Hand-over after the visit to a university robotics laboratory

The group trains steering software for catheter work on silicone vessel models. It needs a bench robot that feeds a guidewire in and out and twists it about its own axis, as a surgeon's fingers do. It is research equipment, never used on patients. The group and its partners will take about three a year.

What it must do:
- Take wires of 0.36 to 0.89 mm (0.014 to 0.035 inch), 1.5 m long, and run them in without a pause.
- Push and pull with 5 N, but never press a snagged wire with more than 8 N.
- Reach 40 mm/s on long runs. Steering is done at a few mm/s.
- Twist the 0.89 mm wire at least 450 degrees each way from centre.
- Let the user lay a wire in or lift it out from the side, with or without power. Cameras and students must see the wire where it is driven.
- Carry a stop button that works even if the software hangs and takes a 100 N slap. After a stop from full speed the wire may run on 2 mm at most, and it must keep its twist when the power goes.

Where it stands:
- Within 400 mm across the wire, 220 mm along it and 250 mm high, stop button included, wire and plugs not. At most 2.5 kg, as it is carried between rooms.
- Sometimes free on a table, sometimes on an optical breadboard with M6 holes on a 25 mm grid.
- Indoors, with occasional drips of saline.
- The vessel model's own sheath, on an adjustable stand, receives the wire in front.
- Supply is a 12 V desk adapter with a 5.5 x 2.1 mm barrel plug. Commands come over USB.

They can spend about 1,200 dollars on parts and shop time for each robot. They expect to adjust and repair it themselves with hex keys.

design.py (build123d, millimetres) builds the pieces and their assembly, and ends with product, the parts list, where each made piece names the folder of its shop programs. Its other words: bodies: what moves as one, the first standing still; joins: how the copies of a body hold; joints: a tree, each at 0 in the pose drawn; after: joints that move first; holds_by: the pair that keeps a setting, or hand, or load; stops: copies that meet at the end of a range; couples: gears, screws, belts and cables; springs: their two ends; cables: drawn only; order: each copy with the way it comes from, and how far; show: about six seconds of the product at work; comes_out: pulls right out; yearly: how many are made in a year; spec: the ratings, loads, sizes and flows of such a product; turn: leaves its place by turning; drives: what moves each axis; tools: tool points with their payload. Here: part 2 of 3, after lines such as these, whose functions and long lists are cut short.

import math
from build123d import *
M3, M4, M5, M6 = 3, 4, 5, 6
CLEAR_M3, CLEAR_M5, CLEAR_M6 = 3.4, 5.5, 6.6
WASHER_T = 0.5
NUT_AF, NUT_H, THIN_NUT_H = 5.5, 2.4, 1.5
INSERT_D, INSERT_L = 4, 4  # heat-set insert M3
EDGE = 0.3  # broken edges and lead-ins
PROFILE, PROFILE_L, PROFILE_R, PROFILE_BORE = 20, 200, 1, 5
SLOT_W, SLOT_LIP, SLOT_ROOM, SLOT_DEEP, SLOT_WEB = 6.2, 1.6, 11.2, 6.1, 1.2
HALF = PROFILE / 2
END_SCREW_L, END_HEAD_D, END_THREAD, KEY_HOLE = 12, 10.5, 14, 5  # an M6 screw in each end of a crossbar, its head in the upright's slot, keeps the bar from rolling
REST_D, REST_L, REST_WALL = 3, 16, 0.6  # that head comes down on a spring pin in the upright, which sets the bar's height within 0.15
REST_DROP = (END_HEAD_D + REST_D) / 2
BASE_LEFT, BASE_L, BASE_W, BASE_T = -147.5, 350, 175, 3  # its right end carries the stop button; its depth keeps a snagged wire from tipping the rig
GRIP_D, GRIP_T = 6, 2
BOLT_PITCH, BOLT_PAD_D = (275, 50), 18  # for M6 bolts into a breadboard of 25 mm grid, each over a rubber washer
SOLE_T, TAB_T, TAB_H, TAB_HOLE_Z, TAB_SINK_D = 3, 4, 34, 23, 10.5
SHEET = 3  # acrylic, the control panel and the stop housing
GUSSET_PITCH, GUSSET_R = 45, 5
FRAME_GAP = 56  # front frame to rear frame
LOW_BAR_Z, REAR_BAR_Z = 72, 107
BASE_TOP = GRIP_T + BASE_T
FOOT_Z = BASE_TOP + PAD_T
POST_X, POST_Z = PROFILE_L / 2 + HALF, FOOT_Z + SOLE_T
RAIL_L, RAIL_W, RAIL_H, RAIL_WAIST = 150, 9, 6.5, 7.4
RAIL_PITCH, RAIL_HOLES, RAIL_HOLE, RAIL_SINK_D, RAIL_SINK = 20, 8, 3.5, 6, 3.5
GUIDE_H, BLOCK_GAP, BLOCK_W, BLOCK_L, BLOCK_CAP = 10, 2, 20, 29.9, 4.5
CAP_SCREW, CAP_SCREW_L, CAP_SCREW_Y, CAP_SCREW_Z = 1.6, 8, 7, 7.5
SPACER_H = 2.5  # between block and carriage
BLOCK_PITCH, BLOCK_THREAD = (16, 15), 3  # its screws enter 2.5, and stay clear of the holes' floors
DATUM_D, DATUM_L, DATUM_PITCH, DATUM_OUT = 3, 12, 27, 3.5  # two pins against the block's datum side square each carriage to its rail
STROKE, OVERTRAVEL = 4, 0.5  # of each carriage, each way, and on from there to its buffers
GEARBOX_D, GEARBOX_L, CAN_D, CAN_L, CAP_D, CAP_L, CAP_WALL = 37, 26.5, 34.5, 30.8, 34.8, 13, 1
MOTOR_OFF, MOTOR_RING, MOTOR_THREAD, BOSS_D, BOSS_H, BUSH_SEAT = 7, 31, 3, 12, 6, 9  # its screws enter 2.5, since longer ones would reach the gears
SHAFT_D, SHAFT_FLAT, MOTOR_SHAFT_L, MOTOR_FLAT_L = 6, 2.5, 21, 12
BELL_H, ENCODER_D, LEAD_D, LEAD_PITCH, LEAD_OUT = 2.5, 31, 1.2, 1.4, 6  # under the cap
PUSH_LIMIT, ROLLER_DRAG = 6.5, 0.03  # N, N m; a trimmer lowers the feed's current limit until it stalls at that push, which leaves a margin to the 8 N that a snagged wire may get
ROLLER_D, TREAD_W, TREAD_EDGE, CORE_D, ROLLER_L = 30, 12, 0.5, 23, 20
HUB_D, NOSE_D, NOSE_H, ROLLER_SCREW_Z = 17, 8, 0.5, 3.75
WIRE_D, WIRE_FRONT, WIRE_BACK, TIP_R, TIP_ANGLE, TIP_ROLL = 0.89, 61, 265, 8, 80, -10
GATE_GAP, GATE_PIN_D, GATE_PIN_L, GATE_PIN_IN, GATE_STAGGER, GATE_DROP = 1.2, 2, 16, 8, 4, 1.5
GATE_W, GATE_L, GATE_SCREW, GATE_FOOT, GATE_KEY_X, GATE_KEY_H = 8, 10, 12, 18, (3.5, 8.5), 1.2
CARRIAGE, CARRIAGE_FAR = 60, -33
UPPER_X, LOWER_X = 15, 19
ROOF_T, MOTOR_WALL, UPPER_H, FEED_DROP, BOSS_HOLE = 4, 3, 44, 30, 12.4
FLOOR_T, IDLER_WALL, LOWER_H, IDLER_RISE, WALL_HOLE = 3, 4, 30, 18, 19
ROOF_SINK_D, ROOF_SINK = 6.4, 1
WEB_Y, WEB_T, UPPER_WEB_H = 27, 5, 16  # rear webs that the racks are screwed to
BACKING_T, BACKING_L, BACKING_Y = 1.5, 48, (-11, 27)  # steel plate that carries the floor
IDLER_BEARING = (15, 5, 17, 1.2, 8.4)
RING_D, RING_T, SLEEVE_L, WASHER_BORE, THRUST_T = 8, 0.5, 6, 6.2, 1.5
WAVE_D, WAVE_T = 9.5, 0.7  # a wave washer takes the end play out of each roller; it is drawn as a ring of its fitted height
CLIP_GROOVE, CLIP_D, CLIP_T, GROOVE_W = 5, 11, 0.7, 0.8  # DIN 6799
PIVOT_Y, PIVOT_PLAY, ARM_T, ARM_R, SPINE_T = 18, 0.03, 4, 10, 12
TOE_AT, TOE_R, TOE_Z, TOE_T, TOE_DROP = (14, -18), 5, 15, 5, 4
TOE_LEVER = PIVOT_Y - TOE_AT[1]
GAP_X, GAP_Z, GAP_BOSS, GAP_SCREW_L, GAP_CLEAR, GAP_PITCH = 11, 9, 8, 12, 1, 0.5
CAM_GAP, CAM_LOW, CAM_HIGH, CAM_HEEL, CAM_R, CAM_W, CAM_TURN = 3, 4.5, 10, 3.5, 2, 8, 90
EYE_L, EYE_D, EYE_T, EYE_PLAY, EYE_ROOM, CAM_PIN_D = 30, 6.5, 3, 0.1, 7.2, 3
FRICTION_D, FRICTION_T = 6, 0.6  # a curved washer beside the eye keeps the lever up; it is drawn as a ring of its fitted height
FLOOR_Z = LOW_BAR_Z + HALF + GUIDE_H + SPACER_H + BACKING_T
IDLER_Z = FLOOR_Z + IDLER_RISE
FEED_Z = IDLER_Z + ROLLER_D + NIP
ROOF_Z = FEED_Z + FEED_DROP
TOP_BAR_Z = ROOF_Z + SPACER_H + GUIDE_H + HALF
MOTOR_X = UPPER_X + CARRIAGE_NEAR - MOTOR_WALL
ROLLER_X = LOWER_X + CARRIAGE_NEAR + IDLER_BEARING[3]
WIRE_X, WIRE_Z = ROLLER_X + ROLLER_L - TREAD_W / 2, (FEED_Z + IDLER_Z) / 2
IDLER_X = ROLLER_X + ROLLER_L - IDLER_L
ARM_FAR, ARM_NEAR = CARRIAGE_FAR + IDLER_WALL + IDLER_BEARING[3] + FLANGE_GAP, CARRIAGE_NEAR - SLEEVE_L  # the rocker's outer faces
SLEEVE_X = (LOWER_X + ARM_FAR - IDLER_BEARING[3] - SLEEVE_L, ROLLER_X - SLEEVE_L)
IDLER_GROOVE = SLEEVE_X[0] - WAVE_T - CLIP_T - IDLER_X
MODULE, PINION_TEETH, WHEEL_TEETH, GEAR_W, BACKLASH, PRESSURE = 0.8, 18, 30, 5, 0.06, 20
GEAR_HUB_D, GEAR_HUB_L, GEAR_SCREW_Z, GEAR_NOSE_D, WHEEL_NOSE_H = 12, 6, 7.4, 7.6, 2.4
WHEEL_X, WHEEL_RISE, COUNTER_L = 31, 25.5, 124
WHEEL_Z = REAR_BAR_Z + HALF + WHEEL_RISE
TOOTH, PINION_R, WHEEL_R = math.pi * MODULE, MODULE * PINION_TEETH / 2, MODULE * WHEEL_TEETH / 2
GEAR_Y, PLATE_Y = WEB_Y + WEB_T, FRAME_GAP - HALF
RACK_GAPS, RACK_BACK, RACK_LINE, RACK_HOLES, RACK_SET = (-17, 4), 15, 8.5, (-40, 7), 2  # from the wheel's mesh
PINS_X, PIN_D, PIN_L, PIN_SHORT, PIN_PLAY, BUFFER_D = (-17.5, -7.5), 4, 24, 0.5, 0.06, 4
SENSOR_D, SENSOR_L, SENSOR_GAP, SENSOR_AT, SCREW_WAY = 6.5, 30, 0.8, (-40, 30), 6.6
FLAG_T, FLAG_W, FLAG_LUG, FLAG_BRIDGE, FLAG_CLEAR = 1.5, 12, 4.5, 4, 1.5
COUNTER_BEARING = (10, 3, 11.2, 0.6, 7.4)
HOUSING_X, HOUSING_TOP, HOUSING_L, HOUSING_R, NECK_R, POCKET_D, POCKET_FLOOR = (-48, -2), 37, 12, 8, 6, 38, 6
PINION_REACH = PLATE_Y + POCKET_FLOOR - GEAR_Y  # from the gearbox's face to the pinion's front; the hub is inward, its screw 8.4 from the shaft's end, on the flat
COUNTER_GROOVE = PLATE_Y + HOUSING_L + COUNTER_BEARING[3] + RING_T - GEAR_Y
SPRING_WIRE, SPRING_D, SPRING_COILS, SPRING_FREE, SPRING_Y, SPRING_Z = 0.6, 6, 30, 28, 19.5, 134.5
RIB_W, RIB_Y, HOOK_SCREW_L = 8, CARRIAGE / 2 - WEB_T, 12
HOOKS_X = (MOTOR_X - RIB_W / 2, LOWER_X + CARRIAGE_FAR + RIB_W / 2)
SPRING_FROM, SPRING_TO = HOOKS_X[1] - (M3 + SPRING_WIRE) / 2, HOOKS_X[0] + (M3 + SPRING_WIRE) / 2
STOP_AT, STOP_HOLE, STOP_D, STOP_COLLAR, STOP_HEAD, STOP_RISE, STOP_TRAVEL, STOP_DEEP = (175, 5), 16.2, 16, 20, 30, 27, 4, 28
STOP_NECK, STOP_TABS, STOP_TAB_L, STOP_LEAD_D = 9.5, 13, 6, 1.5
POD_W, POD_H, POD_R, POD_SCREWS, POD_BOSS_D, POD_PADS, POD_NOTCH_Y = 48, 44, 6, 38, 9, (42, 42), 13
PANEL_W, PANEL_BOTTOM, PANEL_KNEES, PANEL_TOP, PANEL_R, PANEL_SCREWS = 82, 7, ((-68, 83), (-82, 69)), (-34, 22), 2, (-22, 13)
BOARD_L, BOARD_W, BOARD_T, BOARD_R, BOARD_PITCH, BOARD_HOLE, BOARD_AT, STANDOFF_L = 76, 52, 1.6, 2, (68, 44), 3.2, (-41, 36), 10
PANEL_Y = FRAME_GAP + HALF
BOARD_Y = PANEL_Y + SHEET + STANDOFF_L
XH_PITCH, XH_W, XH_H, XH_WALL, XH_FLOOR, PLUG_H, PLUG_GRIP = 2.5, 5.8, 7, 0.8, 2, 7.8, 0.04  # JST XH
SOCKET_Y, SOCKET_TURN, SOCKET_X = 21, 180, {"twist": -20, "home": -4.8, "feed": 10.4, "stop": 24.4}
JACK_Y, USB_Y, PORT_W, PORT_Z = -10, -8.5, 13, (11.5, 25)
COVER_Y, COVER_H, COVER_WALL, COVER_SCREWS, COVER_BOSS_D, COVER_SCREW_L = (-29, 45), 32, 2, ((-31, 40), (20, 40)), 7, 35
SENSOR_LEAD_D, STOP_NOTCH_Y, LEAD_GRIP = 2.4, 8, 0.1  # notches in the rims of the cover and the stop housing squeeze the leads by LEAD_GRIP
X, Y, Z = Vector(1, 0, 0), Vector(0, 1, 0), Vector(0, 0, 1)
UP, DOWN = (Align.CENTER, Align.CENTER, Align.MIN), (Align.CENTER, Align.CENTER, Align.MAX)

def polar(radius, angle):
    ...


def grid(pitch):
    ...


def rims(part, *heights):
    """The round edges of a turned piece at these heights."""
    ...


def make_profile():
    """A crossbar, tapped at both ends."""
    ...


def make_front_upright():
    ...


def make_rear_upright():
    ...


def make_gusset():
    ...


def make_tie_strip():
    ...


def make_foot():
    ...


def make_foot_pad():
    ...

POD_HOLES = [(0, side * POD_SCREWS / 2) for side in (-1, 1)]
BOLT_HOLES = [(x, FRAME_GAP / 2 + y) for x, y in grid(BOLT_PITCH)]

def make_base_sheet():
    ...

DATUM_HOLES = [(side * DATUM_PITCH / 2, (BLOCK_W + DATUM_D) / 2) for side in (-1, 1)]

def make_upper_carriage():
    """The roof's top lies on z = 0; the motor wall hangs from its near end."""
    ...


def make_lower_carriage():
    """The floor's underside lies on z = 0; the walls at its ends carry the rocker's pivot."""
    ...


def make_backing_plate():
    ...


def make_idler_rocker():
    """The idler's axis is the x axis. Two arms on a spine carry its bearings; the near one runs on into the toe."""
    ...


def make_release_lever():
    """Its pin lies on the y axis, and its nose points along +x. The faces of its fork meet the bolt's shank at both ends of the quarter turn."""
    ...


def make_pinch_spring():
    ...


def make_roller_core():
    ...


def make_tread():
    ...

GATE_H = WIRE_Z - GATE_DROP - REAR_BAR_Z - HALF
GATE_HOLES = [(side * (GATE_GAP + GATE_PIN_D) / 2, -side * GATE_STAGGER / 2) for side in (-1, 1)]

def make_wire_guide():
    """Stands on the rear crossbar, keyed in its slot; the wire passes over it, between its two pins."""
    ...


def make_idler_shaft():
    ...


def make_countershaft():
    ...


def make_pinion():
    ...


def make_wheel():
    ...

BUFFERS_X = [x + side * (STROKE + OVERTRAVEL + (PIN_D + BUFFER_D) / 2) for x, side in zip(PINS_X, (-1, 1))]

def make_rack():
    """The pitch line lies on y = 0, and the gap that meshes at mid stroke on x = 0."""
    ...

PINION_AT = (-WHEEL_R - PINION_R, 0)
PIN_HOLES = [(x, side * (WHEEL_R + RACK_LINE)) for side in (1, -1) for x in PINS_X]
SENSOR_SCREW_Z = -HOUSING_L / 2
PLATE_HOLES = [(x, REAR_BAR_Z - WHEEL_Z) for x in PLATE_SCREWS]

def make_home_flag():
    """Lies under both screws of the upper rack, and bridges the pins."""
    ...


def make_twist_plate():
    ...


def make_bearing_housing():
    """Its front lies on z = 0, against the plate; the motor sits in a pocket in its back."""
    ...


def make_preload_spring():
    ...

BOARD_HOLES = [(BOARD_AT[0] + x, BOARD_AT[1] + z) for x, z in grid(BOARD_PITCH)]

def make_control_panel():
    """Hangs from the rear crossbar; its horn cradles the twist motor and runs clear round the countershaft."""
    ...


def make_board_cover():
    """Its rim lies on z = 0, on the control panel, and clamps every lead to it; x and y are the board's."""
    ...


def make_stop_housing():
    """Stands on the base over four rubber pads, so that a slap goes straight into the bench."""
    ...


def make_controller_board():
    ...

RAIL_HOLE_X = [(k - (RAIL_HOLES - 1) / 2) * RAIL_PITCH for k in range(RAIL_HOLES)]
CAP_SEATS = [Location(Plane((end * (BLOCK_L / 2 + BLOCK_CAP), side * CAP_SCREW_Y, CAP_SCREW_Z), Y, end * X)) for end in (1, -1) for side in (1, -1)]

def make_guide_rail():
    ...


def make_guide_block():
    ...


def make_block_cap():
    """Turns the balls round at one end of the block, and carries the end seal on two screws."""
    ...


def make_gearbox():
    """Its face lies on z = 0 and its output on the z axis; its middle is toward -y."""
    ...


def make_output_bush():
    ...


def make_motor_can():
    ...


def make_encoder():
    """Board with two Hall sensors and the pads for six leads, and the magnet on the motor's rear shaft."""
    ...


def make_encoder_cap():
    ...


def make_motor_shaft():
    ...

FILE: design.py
def outer_ring(outside, width, flange, flange_w, inner):
    """With its two seals; the flange seats on z = 0."""
    with BuildPart() as ring:
        Cylinder(flange / 2, flange_w, align=UP)
        Cylinder(outside / 2, width - flange_w, align=DOWN)
        chamfer(rims(ring, flange_w, flange_w - width), 0.2)
        Hole(inner / 2 + 0.05)
        with Locations((0, 0, flange_w - width / 2)):  # raceway
            Torus(inner / 2, 0.2 * width + 0.02, mode=Mode.SUBTRACT)
        with Locations((0, 0, flange_w), (0, 0, flange_w - width)):
            Cylinder(0.44 * outside, 0.6, mode=Mode.SUBTRACT)
    return ring.part


def inner_ring(outside, width, flange, flange_w, inner):
    """With its row of balls as one ring."""
    with BuildPart() as ring:
        with Locations((0, 0, flange_w)):
            Cylinder(inner / 2, width, align=DOWN)
        with Locations((0, 0, flange_w - width / 2)):
            Torus(inner / 2, 0.2 * width)
        Hole(SHAFT_D / 2)
    return ring.part


# ---------------------------------------------------------------- bought: fasteners


def ring(bore, outside, thickness, way=Z):
    with BuildPart() as washer:
        with BuildSketch():
            Circle(outside / 2)
            Circle(bore / 2, mode=Mode.SUBTRACT)
        extrude(amount=thickness, dir=way)
    return washer.part


def screw(d, length, head_d=0, head_h=0, key=2, button=False):
    """Socket cap or button head screw; without a head, a set screw."""
    r, tip = d / 2, 0.12 * d
    with BuildPart() as bolt:
        with BuildSketch(Plane.XZ):
            with BuildLine():
                Polyline((0, head_h), (0, -length), (r - tip, -length), (r, tip - length), (r, 0))
                if button:
                    Polyline((r, 0), (head_d / 2, 0), (head_d / 2, 0.15 * head_h))
                    RadiusArc((head_d / 2, 0.15 * head_h), (0.7 * key, head_h), -0.6 * head_d)
                    Line((0.7 * key, head_h), (0, head_h))
                elif head_d:
                    Polyline((r, 0), (head_d / 2, 0), (head_d / 2, head_h - EDGE), (head_d / 2 - EDGE, head_h), (0, head_h))
                else:
                    Line((r, 0), (0, 0))
            make_face()
        revolve(axis=Axis.Z)
        with BuildSketch(Plane.XY.offset(head_h)):
            RegularPolygon(key / 2, 6, major_radius=False)
        extrude(amount=-0.55 * (head_h or d), mode=Mode.SUBTRACT)
    return bolt.part


def make_eye_bolt():
    """Its eye lies on the y axis."""
    with BuildPart() as bolt:
        Cylinder(M3 / 2, EYE_L, align=UP)
        chamfer(rims(bolt, EYE_L), EDGE)
        with BuildSketch(Plane.XZ):
            Circle(EYE_D / 2)
        extrude(amount=EYE_T / 2, both=True)
        with Locations(Plane.XZ):
            Hole((CAM_PIN_D + EYE_PLAY) / 2)
    return bolt.part


def make_rest_pin():
    with BuildPart() as roll:
        Cylinder(REST_D / 2, REST_L, align=DOWN)
        chamfer(rims(roll, 0, -REST_L), EDGE)
        Hole(REST_D / 2 - REST_WALL)
        Box(0.36, REST_D, REST_L, align=(Align.CENTER, Align.MAX, Align.MAX), mode=Mode.SUBTRACT)
    return roll.part


def pin(d, length, edge=EDGE):
    """Dowel pin, sensor barrel, rubber buffer or pad."""
    with BuildPart() as rod:
        Cylinder(d / 2, length, align=UP)
        chamfer(rims(rod, 0, length), edge)
    return rod.part


def hexagon(d, across, height):
    """Nut, spacer or standoff."""
    with BuildPart() as nut:
        Cylinder(across / math.sqrt(3) + 0.01, height, align=UP)
        chamfer(rims(nut, 0, height), 0.07 * across)
        with BuildSketch():
            RegularPolygon(across / 2, 6, major_radius=False)
        extrude(amount=height, mode=Mode.INTERSECT)
        Hole(d / 2)
    return nut.part


HAMMER_L, HAMMER_W, HAMMER_T, HAMMER_NECK = 10, 5.8, 3.1, 1.3


def hammer_nut(d):
    """Its shoulders bear under the slot's lips on z = 0; the slot runs along x."""
    with BuildPart() as nut:
        Box(HAMMER_W, HAMMER_L, HAMMER_T, align=DOWN)
        chamfer(nut.edges().filter_by(Axis.X).group_by(Axis.Z)[0], 1)
        with BuildSketch() as plan:
            Rectangle(HAMMER_W, HAMMER_L)
            fillet([v for v in plan.vertices() if v.X * v.Y > 0], 0.45 * HAMMER_W)
        extrude(amount=-HAMMER_T, mode=Mode.INTERSECT)
        with BuildSketch() as neck:
            Rectangle(HAMMER_W, HAMMER_W)
            fillet([v for v in neck.vertices() if v.X * v.Y > 0], 0.45 * HAMMER_W)
        extrude(amount=HAMMER_NECK)
        Hole(d / 2)
    return nut.part


def make_e_clip():
    with BuildPart() as clip:
        with BuildSketch():
            Circle(CLIP_D / 2)
            Circle(CLIP_GROOVE / 2, mode=Mode.SUBTRACT)
            Polygon((0, -0.42 * CLIP_GROOVE), (CLIP_D, -0.42 * CLIP_GROOVE), (CLIP_D, 0.42 * CLIP_GROOVE), (0, 0.42 * CLIP_GROOVE), align=None, mode=Mode.SUBTRACT)
        extrude(amount=CLIP_T)
    return clip.part


# ---------------------------------------------------------------- bought: electric parts and the wire


def make_stop_body():
    with BuildPart() as body:
        Cylinder(STOP_COLLAR / 2, 5, align=UP)
        fillet(rims(body, 5), 1.2)
        Cylinder(STOP_D / 2, STOP_NECK, align=DOWN)
        with Locations((0, 0, 5)):
            Cylinder(0.41 * STOP_D + 0.1, STOP_TRAVEL + 3, align=DOWN, mode=Mode.SUBTRACT)
    return body.part


def make_stop_head():
    with BuildPart() as head:
        with Locations((0, 0, STOP_RISE)):
            Cylinder(STOP_HEAD / 2, 14, align=DOWN)
            fillet(rims(head, STOP_RISE), 7)
            fillet(rims(head, STOP_RISE - 14), 1.5)
            Cylinder(0.41 * STOP_D, STOP_RISE - 2, align=DOWN)
    return head.part


def make_stop_nut():
    with BuildPart() as nut:
        with BuildSketch(Plane.XY.offset(-SHEET)):
            Circle(STOP_COLLAR / 2)
            with PolarLocations(STOP_COLLAR / 2, 12):
                Circle(1, mode=Mode.SUBTRACT)
            Circle(STOP_D / 2, mode=Mode.SUBTRACT)
        extrude(amount=-4)
    return nut.part


def make_stop_contacts():
    with BuildPart() as contacts:
        with Locations((0, 0, -STOP_NECK)):
            Box(STOP_COLLAR, STOP_COLLAR, 6, align=DOWN)
            fillet(contacts.edges().filter_by(Axis.Z), 2)
            Box(17.3, 17.8, STOP_DEEP - STOP_NECK, align=DOWN)
        with Locations((0, 0, -STOP_DEEP)), GridLocations(0, STOP_TABS, 1, 2):
            Box(2.8, 0.5, STOP_TAB_L, align=DOWN)
    return contacts.part


def socket(ways):
    """Pin 1 is toward -x, and the keyways are in the wall toward +y."""
    length = (ways + 1) * XH_PITCH
    with BuildPart() as housing:
        Box(length, XH_W, XH_H, align=UP)
        with Locations((0, 0, XH_FLOOR)):
            Box(length - 2 * XH_WALL, XH_W - 2 * XH_WALL, XH_H, align=UP, mode=Mode.SUBTRACT)
            with Locations((0, XH_W / 2)), GridLocations((ways - 1) * XH_PITCH, 0, 2, 1):  # keyways
                Box(1.2, 2 * XH_WALL, XH_H, align=UP, mode=Mode.SUBTRACT)
    return housing.part


def plug(ways):
    with BuildPart() as housing:
        with Locations((0, 0, XH_FLOOR)):
            Box((ways + 1) * XH_PITCH - 2 * XH_WALL, XH_W - 2 * XH_WALL + PLUG_GRIP, PLUG_H, align=UP)
            with Locations((0, XH_W / 2 - XH_WALL)), GridLocations((ways - 1) * XH_PITCH, 0, 2, 1):  # keys
                Box(1, 1.4, PLUG_H, align=UP)
        with Locations((0, 0, XH_FLOOR + PLUG_H)), GridLocations(XH_PITCH, 0, ways, 1):
            Box(1.8, 2.2, 1, align=DOWN, mode=Mode.SUBTRACT)
    return housing.part


def make_guidewire():
    """The nip is at the origin; the angled tip bends toward +x."""
    with BuildPart() as wire:
        with BuildLine(Plane.XZ) as path:
            Line((0, -WIRE_BACK), (0, WIRE_FRONT))
            JernArc((0, WIRE_FRONT), (0, 1), TIP_R, -TIP_ANGLE)
        with BuildSketch(Plane.XY.offset(-WIRE_BACK)):
            Circle(WIRE_D / 2)
        sweep(path=path.line)
    return wire.part


# ---------------------------------------------------------------- places


def at(point, z_dir=Z, x_dir=X):
    return Location(Plane(point, x_dir, z_dir))


def lift(height):
    return Pos(0, 0, height)


def slot_seat(profile, point, out):
    """A place on a profile's face, over its slot; profiles 1 to 4 stand, 5 to 7 lie."""
    return profile, at(point, out, Z if profile <= 4 else X)


def gusset_seats(post, bar, side, y, z, rise, out):
    x = side * POST_X
    return [slot_seat(post, (x, y, z), out), slot_seat(post, (x, y, z + rise * GUSSET_PITCH), out), slot_seat(bar, (x - side * GUSSET_PITCH, y, z), out)]


POSTS = [(side * POST_X, y) for y in (0, FRAME_GAP) for side in (-1, 1)]
BARS = [(0, LOW_BAR_Z), (0, TOP_BAR_Z), (FRAME_GAP, REAR_BAR_Z)]
GUSSETS = [  # post, bar, side, face, height of the bar, the way its upright leg points, outward
    (1, 5, -1, -HALF, LOW_BAR_Z, 1, -Y), (2, 5, 1, -HALF, LOW_BAR_Z, 1, -Y),
    (1, 6, -1, -HALF, TOP_BAR_Z, -1, -Y), (2, 6, 1, -HALF, TOP_BAR_Z, -1, -Y),
    (3, 7, -1, PANEL_Y, REAR_BAR_Z, -1, Y), (4, 7, 1, PANEL_Y, REAR_BAR_Z, -1, Y),
]
FEET = [Location((x, y, 0), (0, 0, turn)) for (x, y), turn in zip(POSTS, (0, 0, -90, 90))]
SEATS = [  # of the M5 screws: gussets 1 to 18, tie strips 19 to 22, feet 23 to 26, twist plate 27 and 28, control panel 29 and 30, wire guide 31
    *[seat for gusset in GUSSETS for seat in gusset_seats(*gusset)],
    *[slot_seat(k + 1, (x + math.copysign(HALF, x), y, TOP_BAR_Z), math.copysign(1, x) * X) for k, (x, y) in enumerate(POSTS)],
    *[(k + 1, foot * at((0, -HALF, FOOT_Z + TAB_HOLE_Z), -Y, Z)) for k, foot in enumerate(FEET)],
    *[slot_seat(7, (WHEEL_X + x, PLATE_Y, REAR_BAR_Z), -Y) for x, _ in PLATE_HOLES],
    *[slot_seat(7, (x, PANEL_Y, REAR_BAR_Z), Y) for x in PANEL_SCREWS],
    slot_seat(7, (WIRE_X + GATE_SCREW, FRAME_GAP, REAR_BAR_Z + HALF), Z),
]
BRIGHT = 3

RAILS = [at((0, 0, TOP_BAR_Z - HALF), -Z), at((0, 0, LOW_BAR_Z + HALF))]
BLOCKS = [rail * Pos(x, 0) for rail, x in zip(RAILS, (UPPER_X, LOWER_X))]
UPPER, LOWER = Pos(UPPER_X, 0, ROOF_Z), Pos(LOWER_X, 0, FLOOR_Z)
PLATE = at((WHEEL_X, PLATE_Y, WHEEL_Z), -Y)
MOTORS = [at((MOTOR_X, 0, FEED_Z), X, -Y), PLATE * Location((*PINION_AT, -POCKET_FLOOR), (0, 0, -90))]
CANS = [motor * Location((0, -MOTOR_OFF, -GEARBOX_L), (0, 0, turn)) for motor, turn in zip(MOTORS, (180, 19))]
MOTOR_SEATS = [motor * Pos(0, -MOTOR_OFF, wall) * Pos(*polar(MOTOR_RING / 2, 60 * k)) for motor, wall in zip(MOTORS, (MOTOR_WALL, POCKET_FLOOR + SHEET)) for k in range(6)]
FEED_OUTPUT = MOTORS[0] * Rot(0, 0, -125)
TWIST_OUTPUT = MOTORS[1] * Rot(0, 0, 90 + 2 * 360 / PINION_TEETH)  # a key reaches the pinion's set screw between the motor's screws
IDLER = at((IDLER_X, 0, IDLER_Z), X, Y)
ROLLERS = [FEED_OUTPUT * lift(ROLLER_X - MOTOR_X), IDLER * lift(ROLLER_X - IDLER_X)]
IDLER_SEATS = [at((LOWER_X + ARM_NEAR, 0, IDLER_Z), X, Y), at((LOWER_X + ARM_FAR, 0, IDLER_Z), -X, Y)]
PIVOT = at((LOWER_X + CARRIAGE_FAR, PIVOT_Y, IDLER_Z), X, Y)
TOE = LOWER * Pos(*TOE_AT)
CAM = TOE * lift(-CAM_GAP - CAM_LOW)
GAP = at((LOWER_X + GAP_X, PIVOT_Y + SPINE_T / 2, IDLER_Z + GAP_Z), Y)
GAP_SCREW = at((LOWER_X + GAP_X, WEB_Y - GAP_CLEAR - GAP_SCREW_L, IDLER_Z + GAP_Z), -Y)
PINION = TWIST_OUTPUT * lift(PINION_REACH) * Rot(0, 180, 0)
WHEEL = at((WHEEL_X, GEAR_Y, WHEEL_Z), Y, Z)
COUNTER_SEATS = [PLATE, PLATE * at((0, 0, -HOUSING_L), -Z)]
RACKS = [at((WHEEL_X, GEAR_Y + GEAR_W / 2, WHEEL_Z + side * WHEEL_R), side * Y) for side in (1, -1)]
RACK_SEATS = [at((WHEEL_X + x, GEAR_Y + GEAR_W, WHEEL_Z + side * (WHEEL_R + RACK_LINE)), Y) for side in (1, -1) for x in RACK_HOLES]
HOOKS = [at((x, RIB_Y, SPRING_Z), -Y) for x in HOOKS_X]
FLAG_Y = GEAR_Y + GEAR_W + FLAG_T
SENSOR_Y = FLAG_Y + SENSOR_GAP
SENSOR = at((WHEEL_X + SENSOR_AT[0], SENSOR_Y, WHEEL_Z + SENSOR_AT[1]), Y)
GATE = Pos(WIRE_X, FRAME_GAP, REAR_BAR_Z + HALF)
POD = Pos(*STOP_AT, BASE_TOP)
STOP = POD * lift(POD_H)
GRIPS = [*[(x, FRAME_GAP / 2 + y) for x, y in grid((2 * POST_X, BASE_W - GRIP_D - 1))], *[(STOP_AT[0] + x, STOP_AT[1] + y) for x, y in grid(POD_PADS)]]
BOARD = at((BOARD_AT[0], BOARD_Y, BOARD_AT[1]), Y, -X)
COVER = BOARD * lift(-STANDOFF_L)
SOCKETS = {name: BOARD * Location((x, SOCKET_Y, BOARD_T), (0, 0, SOCKET_TURN)) for name, x in SOCKET_X.items()}


def grub(place, z, length):
    """A set screw whose tip bears on a shaft's flat."""
    return place * at((0, SHAFT_FLAT + length, z), Y)


if __name__ == "__main__":
    profile, gusset, tie_strip, foot, foot_pad = make_profile(), make_gusset(), make_tie_strip(), make_foot(), make_foot_pad()
    roller_core, tread, rack, output_bush = make_roller_core(), make_tread(), make_rack(), make_output_bush()
    guide_rail, guide_block, block_cap = make_guide_rail(), make_guide_block(), make_block_cap()
    gearbox, motor_can, encoder, encoder_cap, motor_shaft = make_gearbox(), make_motor_can(), make_encoder(), make_encoder_cap(), make_motor_shaft()
    idler_outer, idler_inner, counter_outer, counter_inner = (f(*size) for size in (IDLER_BEARING, COUNTER_BEARING) for f in (outer_ring, inner_ring))
    front_upright, rear_upright, end_screw = make_front_upright(), make_rear_upright(), screw(M6, END_SCREW_L, END_HEAD_D, 3.3, 4, button=True)
    m5x8, rest_pin, gate_pin = screw(M5, 8, 9.5, 2.75, 3, button=True), make_rest_pin(), pin(GATE_PIN_D, GATE_PIN_L)
    thrust_washer, bolt_pad = ring(WASHER_BORE, BOSS_D, THRUST_T), ring(CLEAR_M6, BOLT_PAD_D, GRIP_T)
    m3x6_button, m3x8_button = (screw(M3, length, 5.7, 1.65, 2, button=True) for length in (6, 8))
    m3x6, m3x8, m3x10, m3x12, m3x35 = (screw(M3, length, 5.5, 3, 2.5) for length in (6, 8, 10, HOOK_SCREW_L, COVER_SCREW_L))
    m4x6_set, m3x4_set, cap_screw = screw(M4, 6, key=2), screw(M3, 4, key=1.5), screw(CAP_SCREW, CAP_SCREW_L, 3, 1.6, 1.5)
    slot_nut, rail_nut, nut, standoff = hammer_nut(M5), hammer_nut(M3), hexagon(M3, NUT_AF, NUT_H), hexagon(M3, NUT_AF, STANDOFF_L)
    washer, sleeve, insert, e_clip = ring(3.2, 7, WASHER_T), ring(SHAFT_D + 0.05, RING_D, SLEEVE_L), ring(M3, INSERT_D, INSERT_L, -Z), make_e_clip()
    stop_pin, datum_pin, buffer, bench_pad = pin(PIN_D, PIN_L), pin(DATUM_D, DATUM_L), pin(BUFFER_D, GEAR_W), pin(GRIP_D, GRIP_T)
    spacer, wave_washer, motor_socket, motor_plug = hexagon(3.2, NUT_AF, SPACER_H), ring(WASHER_BORE, WAVE_D, WAVE_T), socket(6), plug(6)
    assembly = Compound(children=[
        lift(GRIP_T) * make_base_sheet(),  # Base sheet-1
        *[Pos(*p) * bench_pad for p in GRIPS],  # Bench pad
        *[Pos(*p) * bolt_pad for p in BOLT_HOLES],  # Bolt pad
        *[place * lift(BASE_TOP) * foot_pad for place in FEET],  # Foot pad
        *[place * lift(FOOT_Z) * foot for place in FEET],  # Foot
        *[Pos(x, y, POST_Z) * front_upright for x, y in POSTS[:2]],  # Front upright
        *[Pos(x, y, POST_Z) * rear_upright for x, y in POSTS[2:]],  # Rear upright
        *[at((-PROFILE_L / 2, y, z), X, Y) * profile for y, z in BARS],  # Frame profile
        *[at((side * (PROFILE_L / 2 + SLOT_LIP), y, z), side * X, Y) * end_screw for y, z in BARS for side in (-1, 1)],  # End screw
        *[at((side * (POST_X + HALF - SLOT_DEEP), y, z - REST_DROP), side * X, side * Y) * rest_pin for y, z in BARS for side in (-1, 1)],  # Rest pin
        *[at((side * POST_X, y, z), out, -side * X if side * rise * out.Y > 0 else rise * Z) * gusset for _, _, side, y, z, rise, out in GUSSETS],  # Gusset
        *[at((side * (POST_X + HALF), FRAME_GAP / 2, TOP_BAR_Z), side * X, Y) * tie_strip for side in (-1, 1)],  # Tie strip
        *[seat * lift(SHEET) * m5x8 for k, (_, seat) in enumerate(SEATS, 1) if k != BRIGHT],  # Frame screw
        SEATS[BRIGHT - 1][1] * lift(SHEET) * m5x8,  # Bright screw-1
        *[seat * lift(-SLOT_LIP) * slot_nut for _, seat in SEATS],  # Slot nut
        *[place * guide_rail for place in RAILS],  # Guide rail
        *[place * Pos(x, 0, RAIL_H - RAIL_SINK) * m3x8 for place in RAILS for x in RAIL_HOLE_X],  # Rail screw
        *[place * Pos(x, 0, -SLOT_LIP) * rail_nut for place in RAILS for x in RAIL_HOLE_X],  # Rail nut
        *[place * guide_block for place in BLOCKS],  # Guide block
        *[place * Rot(0, 0, turn) * block_cap for place in BLOCKS for turn in (0, 180)],  # Block cap
        *[place * seat * cap_screw for place in BLOCKS for seat in CAP_SEATS],  # Cap screw
        *[place * Pos(*p, GUIDE_H) * spacer for place in BLOCKS for p in grid(BLOCK_PITCH)],  # Spacer
        *[place * Pos(*p, GUIDE_H - DATUM_OUT) * datum_pin for place in (BLOCKS[0] * Rot(0, 0, 180), BLOCKS[1]) for p in DATUM_HOLES],  # Datum pin
        UPPER * make_upper_carriage(),  # Upper carriage-1
        *[UPPER * at((*p, ROOF_SINK - ROOF_T), -Z) * m3x8_button for p in grid(BLOCK_PITCH)],  # Roof screw
        LOWER * lift(-BACKING_T) * make_backing_plate(),  # Backing plate-1
        LOWER * make_lower_carriage(),  # Lower carriage-1
        *[LOWER * Pos(*p, FLOOR_T) * washer for p in grid(BLOCK_PITCH)],  # Floor washer
        *[LOWER * Pos(*p, FLOOR_T + WASHER_T) * m3x10 for p in grid(BLOCK_PITCH)],  # Floor screw
        LOWER * lift(IDLER_RISE) * make_idler_rocker(),  # Idler rocker-1
        PIVOT * pin(SHAFT_D, CARRIAGE),  # Pivot pin-1
        TOE * lift(FLOOR_T) * make_pinch_spring(),  # Pinch spring-1
        CAM * make_eye_bolt(),  # Eye bolt-1
        TOE * lift(TOE_Z + TOE_T) * hexagon(M3, NUT_AF, THIN_NUT_H),  # Lock nut-1
        CAM * make_release_lever(),  # Release lever-1
        CAM * at((0, CAM_W / 2, 0), -Y) * pin(CAM_PIN_D, CAM_W),  # Lever pin-1
        CAM * at((0, -EYE_T / 2, 0), -Y) * ring(3.2, FRICTION_D, FRICTION_T),  # Friction washer-1
        GAP_SCREW * screw(M3, GAP_SCREW_L, key=1.5),  # Gap screw-1
        *[place * gearbox for place in MOTORS],  # Gearbox
        *[place * output_bush for place in MOTORS],  # Output bush
        *[place * motor_can for place in CANS],  # Motor can
        *[place * lift(-CAN_L - BELL_H) * encoder for place in CANS],  # Encoder
        *[place * lift(-CAN_L) * encoder_cap for place in CANS],  # Encoder cap
        *[place * motor_shaft for place in (FEED_OUTPUT, TWIST_OUTPUT)],  # Motor shaft
        *[place * washer for place in MOTOR_SEATS],  # Motor washer
        *[place * lift(WASHER_T) * m3x6 for place in MOTOR_SEATS[:6]],  # Motor screw
        *[place * lift(WASHER_T) * m3x12 for place in MOTOR_SEATS[6:]],  # Housing screw
        *[place * roller_core for place in ROLLERS],  # Roller core
        *[place * lift(ROLLER_L - TREAD_W) * tread for place in ROLLERS],  # Tread
        *[grub(place, ROLLER_SCREW_Z, 6) * m4x6_set for place in ROLLERS],  # Roller set screw
        IDLER * make_idler_shaft(),  # Idler shaft-1
        *[place * idler_outer for place in IDLER_SEATS],  # Idler bearing outer
        *[place * idler_inner for place in IDLER_SEATS],  # Idler bearing inner
        *[IDLER * lift(x - IDLER_X) * sleeve for x in SLEEVE_X],  # Idler sleeve
        WHEEL * lift(COUNTER_GROOVE - RING_T) * ring(SHAFT_D + 0.05, RING_D, RING_T),  # Shim ring-1
        *[place * lift(BOSS_H) * thrust_washer for place in (FEED_OUTPUT, TWIST_OUTPUT)],  # Thrust washer
        *[place * wave_washer for place in (ROLLERS[0] * lift(-WAVE_T), IDLER * lift(IDLER_GROOVE + CLIP_T), PIVOT * lift(IDLER_WALL))],  # Wave washer
        *[place * e_clip for place in (IDLER * lift(IDLER_GROOVE), WHEEL * lift(COUNTER_GROOVE))],  # E-clip
        *[place * rack for place in RACKS],  # Rack

        *[place * Pos(x, -RACK_LINE, -GEAR_W / 2) * buffer for place in RACKS for x in BUFFERS_X],  # Buffer
        *[place * lift(-GEAR_W) * insert for place in RACK_SEATS],  # Insert
        at((WHEEL_X, FLAG_Y, WHEEL_Z), -Y) * make_home_flag(),  # Home flag-1
        *[place * lift(FLAG_T) * m3x10 for place in RACK_SEATS[:2]],  # Rack screw
        *[place * m3x10 for place in RACK_SEATS[2:]],  # Rack screw
        *[place * insert for place in (*HOOKS, TOE * lift(TOE_Z + TOE_T))],  # Insert
        *[POD * at((*p, 0), -Z) * insert for p in POD_HOLES],  # Insert
        GAP * insert,  # Insert-10
        *[place * nut for place in HOOKS],  # Hook nut
        *[place * lift(HOOK_SCREW_L - WEB_T + 0.5) * m3x12 for place in HOOKS],  # Hook screw
        at((SPRING_FROM, SPRING_Y, SPRING_Z), X, Z) * make_preload_spring(),  # Preload spring-1
        PLATE * make_twist_plate(),  # Twist plate-1
        PLATE * make_bearing_housing(),  # Bearing housing-1
        *[place * counter_outer for place in COUNTER_SEATS],  # Counter bearing outer
        *[place * counter_inner for place in COUNTER_SEATS],  # Counter bearing inner
        WHEEL * make_countershaft(),  # Countershaft-1
        WHEEL * make_wheel(),  # Wheel-1
        PINION * make_pinion(),  # Pinion-1
        *[grub(place, GEAR_SCREW_Z, 4) * m3x4_set for place in (PINION, WHEEL)],  # Gear set screw
        *[at((WHEEL_X + x, GEAR_Y + PIN_SHORT, WHEEL_Z + z), Y) * stop_pin for x, z in PIN_HOLES],  # Stop pin
        SENSOR * pin(SENSOR_D, SENSOR_L),  # Home sensor-1
        PLATE * at((SENSOR_AT[0], SENSOR_AT[1] + SENSOR_D / 2 + 4, SENSOR_SCREW_Z), Y) * m3x4_set,  # Sensor set screw-1
        at((0, PANEL_Y + SHEET, 0), -Y) * make_control_panel(),  # Control panel-1
        POD * make_stop_housing(),  # Stop housing-1
        *[POD * at((*p, -BASE_T), -Z) * m3x6_button for p in POD_HOLES],  # Base screw
        STOP * make_stop_body(),  # Stop button body-1
        STOP * make_stop_head(),  # Stop button head-1
        STOP * make_stop_nut(),  # Stop button nut-1
        STOP * make_stop_contacts(),  # Stop button contacts-1
        *[at((x, PANEL_Y + SHEET, z), Y) * standoff for x, z in BOARD_HOLES],  # Standoff
        *[at((x, PANEL_Y, z), -Y) * m3x8 for x, z in BOARD_HOLES],  # Standoff screw
        *[at((x, BOARD_Y + BOARD_T, z), Y) * m3x6 for x, z in BOARD_HOLES],  # Board screw
        BOARD * make_controller_board(),  # Controller board-1
        COVER * make_board_cover(),  # Board cover-1
        *[COVER * Pos(*p, COVER_H) * m3x35 for p in COVER_SCREWS],  # Cover screw
        *[SOCKETS[name] * motor_socket for name in ("feed", "twist")],  # Motor socket
        *[SOCKETS[name] * motor_plug for name in ("feed", "twist")],  # Motor plug
        SOCKETS["home"] * socket(3),  # Sensor socket-1
        SOCKETS["home"] * plug(3),  # Sensor plug-1
        SOCKETS["stop"] * socket(2),  # Stop socket-1
        SOCKETS["stop"] * plug(2),  # Stop plug-1
        GATE * make_wire_guide(),  # Wire guide-1
        *[GATE * Pos(*p, GATE_H - GATE_PIN_IN) * gate_pin for p in GATE_HOLES],  # Guide pin
        at((WIRE_X, 0, WIRE_Z), -Y, -X) * Rot(0, 0, TIP_ROLL) * make_guidewire(),  # Guidewire-1
    ])


# ---------------------------------------------------------------- product


def copies(name, *numbers):
    return [f"{name}-{k}" for k in numbers]


def span(name, first, last):
    return copies(name, *range(first, last + 1))


def m5(first, last):
    """The screws on these seats."""
    return ["Bright screw-1" if k == BRIGHT else f"Frame screw-{k - (k > BRIGHT)}" for k in range(first, last + 1)]


def put(names, way=Z, travel=30):
    return {"put": [names] if isinstance(names, str) else names, "from": list(way), "travel": travel}


PROFILES = [*span("Front upright", 1, 2), *span("Rear upright", 1, 2), *span("Frame profile", 1, 3)]
TIE_SEATS = range(19, 23)
REST_PINS = {1: (1, 3), 2: (2, 4), 3: (5,), 4: (6,)}  # of each upright, from below
PADS = [*span("Bench pad", 1, len(GRIPS)), *span("Bolt pad", 1, len(BOLT_HOLES))]


def with_nuts(number):
    """A profile, and the M5 nuts slid into its slots; a crossbar has its end screws as well. The tie strips' nuts follow later, as two would cover key holes."""
    nuts = copies("Slot nut", *[k for k, (profile, _) in enumerate(SEATS, 1) if profile == number and k not in TIE_SEATS])
    ends = [put(f"End screw-{2 * number - 9}", -X), put(f"End screw-{2 * number - 8}", X)] if number > 4 else []
    return [{"put": [PROFILES[number - 1]]}, put(nuts, Z if number <= 4 else X, PROFILE_L + 10), *ends]


def block(k):
    return [f"Guide block-{k}", *span("Block cap", 2 * k - 1, 2 * k), *span("Cap screw", 4 * k - 3, 4 * k)]


def guide_steps(k, out):
    holes = (RAIL_HOLES * (k - 1) + 1, RAIL_HOLES * k)
    return [put(span("Rail nut", *holes), X, PROFILE_L), put(f"Guide rail-{k}", out), put(span("Rail screw", *holes), out), put(block(k), X, RAIL_L), put(span("Spacer", 4 * k - 3, 4 * k), out)]


def carriage_group(k, name, out):
    """A carriage with its datum pins, which are held against the block while its screws are tightened."""
    return {"group": f"carriage {k}", "steps": [{"put": [name]}, put(span("Datum pin", 2 * k - 1, 2 * k), out), put(span("Insert", 2 * k - 1, 2 * k), Y)]}


def rack_steps(k):
    return [{"group": f"rack {k}", "steps": [{"put": [f"Rack-{k}"]}, put(span("Buffer", 2 * k - 1, 2 * k), -Y)]}, put(f"@rack {k}", -Y)]


def hook_steps(k):
    return [put(f"Insert-{4 + k}", -Y, 15), {"group": f"hook {k}", "steps": [{"put": [f"Hook screw-{k}"]}, put(f"Hook nut-{k}", Y)]}, put(f"@hook {k}", -Y, 15)]


def roller_steps(k):
    """The roller is pushed home against its wave washer; its set screw, like those of the gears, takes thread lock."""
    moulded = {"group": f"roller {k}", "steps": [{"put": [f"Roller core-{k}"]}, put(f"Tread-{k}", X)]}  # the tread is moulded on, not pushed on
    return [moulded, put(f"@roller {k}", X), put(f"Roller set screw-{k}", way(ROLLERS[k - 1], Y), 15)]


def motor_case(k):
    return [f"{name}-{k}" for name in ("Gearbox", "Output bush", "Motor can", "Encoder", "Encoder cap")]


def motor_steps(k, out, screws):
    return [put([*motor_case(k), f"Motor shaft-{k}"], -out, 90), put(span("Motor washer", 6 * k - 5, 6 * k), out), put(span(screws, 1, 6), out)]


def bearing(name, k):
    return [f"{name} bearing outer-{k}", f"{name} bearing inner-{k}"]


def way(place, direction):
    return Plane(place).from_local_coords(direction) - place.position


def point(place, *local):
    return (place * Pos(*local)).position


def swing(ahead, below, drop):
    """The rocker's angle at which a point so far ahead of its pivot, and so far below it, has dropped by so much."""
    return math.degrees(math.asin((below + drop) / math.hypot(ahead, below)) - math.atan2(below, ahead))


def thread(d, pitch, start, end, male=False):
    return {"male": male, "d": d, "pitch": pitch, "from": list(start), "to": list(end)}


def on_cover(x, y, z, direction):
    return ["frame", list(point(COVER, x, y, z)), list(way(COVER, direction))]


def into_plug(name, pin_x, d):
    """The end of a lead: up past the board's top edge, over, and into its cavity in a plug; pin_x counts from the plug's middle, away from pin 1."""
    x, top, bend = SOCKET_X[name] - pin_x, STANDOFF_L + BOARD_T + XH_FLOOR + PLUG_H, max(3 * d, 5)
    return [on_cover(x, SOCKET_Y + 2 * bend, top, Z), on_cover(x, SOCKET_Y + bend, top + bend, -Y), *[on_cover(x, SOCKET_Y, z, -Z) for z in (top, top - 1)]]


def under_rim(name, aside, d):
    """A lead comes down the panel, and passes under the cover's rim."""
    x, bend = SOCKET_X[name] - aside, max(3 * d, 5)
    return [*[on_cover(x, y, d / 2, -Y) for y in (COVER_Y[1] + 2, SOCKET_Y + 3 * bend)], on_cover(x, SOCKET_Y + 2 * bend, d / 2 + bend, Z)]


def motor_leads(k, body, name, straight, route):
    """Six leads side by side, from the encoder's board straight out of the cap, and along the route: point, direction, the way the leads spread."""
    out, leads = list(way(CANS[k], X)), []
    for n, colour in enumerate(("red", "green", "yellow", "black", "white", "blue")):
        across = n - 2.5
        start = [[body, list(point(CANS[k], r, across * LEAD_PITCH, -CAN_L - LEAD_OUT)), out] for r in (ENCODER_D / 2 - 2.5, straight)]
        middle = [["frame", list(Vector(p) + across * LEAD_PITCH * Vector(spread)), list(d)] for p, d, spread in route]
        leads.append({"d": LEAD_D, "finish": f"{colour} plastic", "through": start + middle + under_rim(name, across * LEAD_PITCH, LEAD_D) + into_plug(name, across * XH_PITCH, LEAD_D)})
    return leads


def stop_lead(side):
    """From the button, under the rim of its housing, along the base between the frames, and under the cover's rim and the board."""
    aside, r = side * STOP_LEAD_D / 2, STOP_LEAD_D / 2
    outside = [((STOP_AT[0] - POD_W / 2 + x, STOP_AT[1] + POD_NOTCH_Y + aside, BASE_TOP + r), -X) for x in (2 * SHEET, -1)]
    outside += [((x + aside / 2, y + aside, BASE_TOP + r), (-1, slope, 0)) for x, y, slope in ((POST_X, FRAME_GAP / 2, 0.3), (12, PANEL_Y + 5, 0.1))]
    return {"d": STOP_LEAD_D, "finish": "red plastic", "through": [
        ["frame", list(point(STOP, 0, side * STOP_TABS / 2, 1 - STOP_DEEP - STOP_TAB_L)), list(-Z)], *[["frame", list(p), list(d)] for p, d in outside],
        *[on_cover(-PANEL_W / 2 - x - aside, y, 2, Y) for x, y in ((2, COVER_Y[0] + 6), (2, USB_Y), (6, STOP_NOTCH_Y - 5))],
        *[on_cover(x - PANEL_W / 2, STOP_NOTCH_Y + aside, r, X) for x in (-1, 2 * COVER_WALL)],
        on_cover(SOCKET_X["stop"] - side * XH_PITCH / 2, SOCKET_Y + 2, 3, Y), *into_plug("stop", side * XH_PITCH / 2, STOP_LEAD_D)]}


GUIDE = "profile rail and carriage miniature 9, long, 150 long, 2.55 kN"
GEARMOTOR = "gear motor 37 mm, 12 V, 35 rpm, 0.7 N m, 170:1, back-driving torque 0.15 N m, encoder with cap"
BUTTON = "latching stop button 16 mm, 30 mm mushroom head, 1 NC, 5 A"
F696, MF106 = "flanged ball bearing F696-2RS, 6 x 15 x 5", "flanged ball bearing MF106-2RS, 6 x 10 x 3"
ACRYLIC, PRINTED = {"material": "acrylic", "finish": "clear"}, {"material": "PETG", "finish": "#202226 plastic"}
HOUSING = {"material": "pa6", "finish": "white plastic", "grams": 0.6}
PER_DEGREE = math.radians(WHEEL_R)  # mm of each carriage for a degree of the wheel
WIRE_TWIST = math.degrees(2 / WIRE_D)  # of the wire, for 1 mm of each carriage
TWIST_ANGLE = math.degrees(STROKE / PINION_R)
TRAVEL = STROKE + OVERTRAVEL
ROCKER_SHUT, ROCKER_OPEN = swing(TOE_LEVER + CAM_W / 2, IDLER_RISE + CAM_GAP, -CAM_GAP), swing(TOE_LEVER + TOE_R, IDLER_RISE - TOE_Z, TOE_DROP)
GAP_TURN = 360 * GAP_CLEAR / GAP_PITCH
FEED_NM = round(PUSH_LIMIT * ROLLER_D / 2000 + ROLLER_DRAG, 2)

product = {
    "name": "Endovascular guidewire feeding robot",
    "yearly": 3,
    "pieces": {
        **{name: {"folder": name.lower().replace(" ", "_"), "material": "aluminium 6063-T6", "finish": "anodised aluminium"} for name in ("Frame profile", "Front upright", "Rear upright")},
        "Gusset": {"folder": "gusset", **ACRYLIC},
        "Tie strip": {"folder": "tie_strip", **ACRYLIC},
        "Base sheet": {"folder": "base_sheet", **ACRYLIC},
        "Twist plate": {"folder": "twist_plate", **ACRYLIC},
        "Foot": {"folder": "foot", **PRINTED},
        "Foot pad": {"folder": "foot_pad", "material": "foam", "finish": "#d070c0 plastic"},
        "Upper carriage": {"folder": "upper_carriage", **PRINTED},
        "Lower carriage": {"folder": "lower_carriage", **PRINTED},
        "Idler rocker": {"folder": "idler_rocker", **PRINTED},
        "Wire guide": {"folder": "wire_guide", **PRINTED},
        "Release lever": {"folder": "release_lever", **PRINTED},
        "Home flag": {"folder": "home_flag", "material": "stainless steel 430", "finish": "stainless steel"},
        "Board cover": {"folder": "board_cover", **PRINTED},
        "Stop housing": {"folder": "stop_housing", **PRINTED},
        "Backing plate": {"folder": "backing_plate", "material": "stainless steel 304", "finish": "stainless steel"},
        "Roller core": {"folder": "roller_core", "material": "aluminium 6061-T6", "finish": "aluminium"},
        "Tread": {"folder": "tread", "material": "rubber", "finish": "#1226a8 plastic"},
        "Idler shaft": {"folder": "idler_shaft", "material": "hardened shaft steel", "finish": "ground steel"},
        "Countershaft": {"folder": "countershaft", "material": "hardened shaft steel", "finish": "ground steel"},
        "Pinion": {"folder": "pinion", "material": "brass C360", "finish": "brass"},
        "Wheel": {"folder": "wheel", "material": "stainless steel 303", "finish": "stainless steel"},
        "Rack": {"folder": "rack", "material": "aluminium 6061-T6", "finish": "anodised aluminium"},  # hard anodised, and greased
        "Bearing housing": {"folder": "bearing_housing", "material": "aluminium 6061-T6", "finish": "aluminium"},
        "Preload spring": {"folder": "preload_spring", "material": "stainless steel 304", "finish": "stainless steel"},
        "Pinch spring": {"folder": "pinch_spring", "material": "stainless steel 304", "finish": "stainless steel"},
        "Control panel": {"folder": "control_panel", "material": "aluminium 5052-H32", "finish": "aluminium"},
        "Controller board": {"folder": "controller_board", "material": "FR4", "finish": "green plastic"},
        "Guide rail": {"bought": GUIDE, "material": "bearing steel", "finish": "ground steel", "grams": 57},
        "Guide block": {"bought": GUIDE, "material": "bearing steel", "finish": "ground steel", "grams": 24,
                        "threads": [thread(M3, 0.5, (*p, GUIDE_H), (*p, GUIDE_H - BLOCK_THREAD)) for p in grid(BLOCK_PITCH)]
                                   + [thread(CAP_SCREW, 0.35, point(seat, 0, 0, -BLOCK_CAP), point(seat, 0, 0, -CAP_SCREW_L - 0.6)) for seat in CAP_SEATS]},
        "Block cap": {"bought": GUIDE, "material": "acetal", "finish": "black plastic", "grams": 1},
        "Cap screw": {"bought": GUIDE, "material": "stainless steel", "finish": "stainless steel", "grams": 0.2, "threads": [thread(CAP_SCREW, 0.35, (0, 0, 0), (0, 0, -CAP_SCREW_L), male=True)]},
        "Gearbox": {"bought": GEARMOTOR, "material": "steel", "finish": "#9a9b96 paint", "grams": 82,
                    "threads": [thread(M3, 0.5, (x, y - MOTOR_OFF, 0), (x, y - MOTOR_OFF, -MOTOR_THREAD)) for x, y in (polar(MOTOR_RING / 2, 60 * k) for k in range(6))]},
        "Output bush": {"bought": GEARMOTOR, "material": "steel", "finish": "blackened steel", "grams": 6},
        "Motor can": {"bought": GEARMOTOR, "material": "steel", "finish": "zinc steel", "grams": 92},
        "Encoder": {"bought": GEARMOTOR, "material": "FR4", "finish": "green plastic", "grams": 6},
        "Encoder cap": {"bought": GEARMOTOR, "material": "pa6", "finish": "#2a2a2c plastic", "grams": 3},
        "Motor shaft": {"bought": GEARMOTOR, "material": "steel", "finish": "steel", "grams": 7},
        "Idler bearing outer": {"bought": F696, "material": "bearing steel", "finish": "blackened steel", "grams": 3.2},
        "Idler bearing inner": {"bought": F696, "material": "bearing steel", "finish": "steel", "grams": 1.1},
        "Counter bearing outer": {"bought": MF106, "material": "bearing steel", "finish": "blackened steel", "grams": 0.6},
        "Counter bearing inner": {"bought": MF106, "material": "bearing steel", "finish": "steel", "grams": 0.3},
        "Frame screw": {"bought": "ISO7380 M5x8", "finish": "blackened steel"},
        "Bright screw": {"bought": "ISO7380 M5x8", "finish": "zinc steel"},
        "End screw": {"bought": "ISO7380 M6x12", "finish": "zinc steel"},
        "Base screw": {"bought": "ISO7380 M3x6", "finish": "stainless steel"},
        "Cover screw": {"bought": "ISO4762 M3x35", "finish": "stainless steel"},
        "Eye bolt": {"bought": "swing bolt M3 x 30, eye 6.5 x 3, bore 3.1, stainless", "material": "stainless steel", "finish": "stainless steel", "grams": 2,
                     "threads": [thread(M3, 0.5, (0, 0, EYE_L), (0, 0, EYE_L / 2), male=True)]},
        "Lock nut": {"bought": "ISO4035 M3", "finish": "blackened steel"},
        "Friction washer": {"bought": "curved spring washer DIN 137 A, 3.2 x 6, free 0.8 high", "material": "spring steel", "finish": "blackened steel", "grams": 0.1},
        "Rest pin": {"bought": "slotted spring pin ISO 8752 3 x 16, heavy duty, 6.32 kN", "material": "spring steel", "finish": "oiled spring steel", "grams": 0.5},
        **{name: {"bought": f"hammer nut for profile 20, slot 6, M{d}, steel", "material": "mild steel", "finish": "zinc steel", "grams": grams,
                  "threads": [thread(d, pitch, (0, 0, HAMMER_NECK), (0, 0, -HAMMER_T))]} for name, d, pitch, grams in (("Slot nut", M5, 0.8, 1.0), ("Rail nut", M3, 0.5, 1.4))},
        **{name: {"bought": "ISO4762 M3x6", "finish": "stainless steel"} for name in ("Motor screw", "Board screw")},
        **{name: {"bought": "ISO4762 M3x8", "finish": "stainless steel"} for name in ("Rail screw", "Standoff screw")},
        **{name: {"bought": "ISO4762 M3x10", "finish": "zinc steel"} for name in ("Floor screw", "Rack screw")},
        **{name: {"bought": "ISO7089 M3", "finish": "stainless steel"} for name in ("Floor washer", "Motor washer")},
        "Roof screw": {"bought": "ISO7380 M3x8", "finish": "stainless steel"},
        **{name: {"bought": "ISO4762 M3x12", "finish": "stainless steel"} for name in ("Hook screw", "Housing screw")},
        "Hook nut": {"bought": "ISO4032 M3", "finish": "stainless steel"},
        "Spacer": {"bought": "plain hexagon spacer, bore 3.2, 2.5 long", "material": "stainless steel", "finish": "stainless steel", "grams": 0.3},
        "Roller set screw": {"bought": "ISO4026 M4x6", "finish": "stainless steel"},
        **{name: {"bought": "ISO4026 M3x4"} for name in ("Gear set screw", "Sensor set screw")},
        "Gap screw": {"bought": "ISO4026 M3x12", "finish": "blackened steel"},  # with a nylon locking patch, DIN 267-28, which keeps its setting
        "Insert": {"bought": "INSERT M3x4"},
        "E-clip": {"bought": "DIN6799 5"},
        "Wave washer": {"bought": "bearing preload wave spring 6.2 x 9.5, free 1.3 high, 15 N at 0.7", "material": "spring steel", "finish": "blackened steel", "grams": 0.1},
        "Thrust washer": {"bought": "polymer thrust washer 6 x 12 x 1.5", "material": "acetal", "finish": "black plastic", "grams": 0.2},
        "Shim ring": {"bought": "shim ring 6 x 8 x 0.5, steel", "material": "steel", "finish": "steel", "grams": 0.1},
        "Idler sleeve": {"bought": "bearing spacer 6 x 8 x 6, steel", "material": "steel", "finish": "steel", "grams": 1},
        **{name: {"bought": f"hardened dowel pin {d} m6 x {length}, steel, ISO 8734", "material": "hardened steel, 60 HRC", "finish": "ground steel", "grams": grams}
           for name, d, length, grams in (("Stop pin", PIN_D, PIN_L, 2.4), ("Datum pin", DATUM_D, DATUM_L, 0.7), ("Pivot pin", SHAFT_D, CARRIAGE, 13.3),
                                          ("Lever pin", CAM_PIN_D, CAM_W, 0.4), ("Guide pin", GATE_PIN_D, GATE_PIN_L, 0.4))},
        "Buffer": {"bought": "round urethane rubber cord 4 x 5, 95 Shore A", "material": "rubber", "finish": "black rubber", "grams": 0.1},
        "Bench pad": {"bought": "self-adhesive clear rubber pad 6 x 2", "material": "rubber", "finish": "clear", "grams": 0.1},
        "Bolt pad": {"bought": "self-adhesive clear rubber washer 6.6 x 18 x 2", "material": "rubber", "finish": "clear", "grams": 0.5},
        "Standoff": {"bought": "brass hexagon pillar M3 x 10, threaded through", "material": "brass", "finish": "brass", "grams": 1.7,
                     "threads": [thread(M3, 0.5, (0, 0, 0), (0, 0, STANDOFF_L))]},
        "Home sensor": {"bought": "inductive proximity sensor, flush, smooth barrel 6.5 x 30, 10 to 30 V, NPN, range 1.5", "material": "stainless steel", "finish": "stainless steel", "grams": 5},
        "Stop button body": {"bought": BUTTON, "material": "pa6", "finish": "yellow plastic", "grams": 5, "threads": [thread(STOP_D, 1, (0, 0, -STOP_NECK), (0, 0, -0.5), male=True)]},
        "Stop button head": {"bought": BUTTON, "material": "pa6", "finish": "red plastic", "grams": 6},
        "Stop button nut": {"bought": BUTTON, "material": "pa6", "finish": "grey plastic", "grams": 1.5, "threads": [thread(STOP_D, 1, (0, 0, -SHEET - 4), (0, 0, -SHEET))]},
        "Stop button contacts": {"bought": BUTTON, "material": "pa6", "finish": "grey plastic", "grams": 5},
        **{f"{name} socket": {"bought": f"board socket JST XH, {ways} ways, 3 A", **HOUSING} for name, ways in (("Motor", 6), ("Sensor", 3), ("Stop", 2))},
        **{f"{name} plug": {"bought": f"crimp plug JST XH, {ways} ways, 3 A", **HOUSING} for name, ways in (("Motor", 6), ("Sensor", 3), ("Stop", 2))},
        "Guidewire": {"bought": "guidewire 0.035 inch, angled tip", "material": "stainless steel", "finish": "#3a3a36 plastic", "grams": 1},
    },
    "bodies": {
        "frame": ["Base sheet-1"],
        "upper carriage": ["Upper carriage-1", *block(1), *span("Spacer", 1, 4), *span("Datum pin", 1, 2), *span("Roof screw", 1, 4), *motor_case(1), *span("Motor washer", 1, 6), *span("Motor screw", 1, 6),
                           "Rack-1", "Home flag-1", *span("Buffer", 1, 2), *copies("Insert", 1, 2, 5), *span("Rack screw", 1, 2), "Hook screw-1", "Hook nut-1"],
        "lower carriage": ["Lower carriage-1", *block(2), *span("Spacer", 5, 8), *span("Datum pin", 3, 4), "Backing plate-1", *span("Floor washer", 1, 4), *span("Floor screw", 1, 4),
                           "Rack-2", *span("Buffer", 3, 4), *copies("Insert", 3, 4, 6), *span("Rack screw", 3, 4), "Hook screw-2", "Hook nut-2", "Preload spring-1",
                           "Pivot pin-1", "Wave washer-3", "Pinch spring-1"],
        "idler rocker": ["Idler rocker-1", *span("Idler bearing outer", 1, 2), *copies("Insert", 7, 10), "Eye bolt-1", "Lock nut-1"],
        "gap screw": ["Gap screw-1"],
        "release lever": ["Release lever-1", "Lever pin-1", "Friction washer-1"],
        "feed roller": ["Motor shaft-1", "Roller core-1", "Tread-1", "Roller set screw-1", "Thrust washer-1", "Wave washer-1"],
        "idler roller": ["Idler shaft-1", "Roller core-2", "Tread-2", "Roller set screw-2", *span("Idler bearing inner", 1, 2), *span("Idler sleeve", 1, 2), "Wave washer-2", "E-clip-1"],
        "twist pinion": ["Motor shaft-2", "Pinion-1", "Gear set screw-1", "Thrust washer-2"],
        "twist wheel": ["Countershaft-1", "Wheel-1", "Gear set screw-2", *span("Counter bearing inner", 1, 2), "Shim ring-1", "E-clip-2"],
        "stop button": ["Stop button head-1"],
        "guidewire": ["Guidewire-1"],
    },
    "joins": [
        *[[f"Foot pad-{k}", other, "glue"] for k in range(1, 5) for other in ("Base sheet-1", f"Foot-{k}")],  # foam tape, sticky on both sides
        *[[f"Tread-{k}", f"Roller core-{k}", "overmould"] for k in (1, 2)],
        *[[f"Idler bearing outer-{k}", "Idler rocker-1", "press"] for k in (1, 2)],
        *[[f"Counter bearing outer-{k}", "Bearing housing-1", "press"] for k in (1, 2)],
        *[[f"Insert-{k}", piece, "press"] for piece, numbers in (("Upper carriage-1", (1, 2, 5)), ("Lower carriage-1", (3, 4, 6)), ("Idler rocker-1", (7, 10)), ("Stop housing-1", (8, 9)))
          for k in numbers],  # knurled and melted in
        *[[f"Datum pin-{k}", "Upper carriage-1" if k <= 2 else "Lower carriage-1", "press"] for k in range(1, 5)],
        ["Pivot pin-1", "Lower carriage-1", "press"],
        ["Lever pin-1", "Release lever-1", "press"],
        *[[f"Guide pin-{k}", "Wire guide-1", "press"] for k in (1, 2)],
        *[[f"Rest pin-{k}", PROFILES[post - 1], "press"] for post, pins in REST_PINS.items() for k in pins],
        *[[f"Stop pin-{k}", "Bearing housing-1", "press"] for k in range(1, 5)],
        *[[f"Buffer-{k}", f"Rack-{(k + 1) // 2}", "glue"] for k in range(1, 5)],
        *[[pad, "Base sheet-1", "glue"] for pad in PADS],
        *[[f"{name} socket-{k}", "Controller board-1", "solder"] for name, k in (("Motor", 1), ("Motor", 2), ("Sensor", 1), ("Stop", 1))],
        *[[f"{name} plug-{k}", f"{name} socket-{k}", "press"] for name, k in (("Motor", 1), ("Motor", 2), ("Sensor", 1), ("Stop", 1))],  # friction locks, pulled by hand
    ],
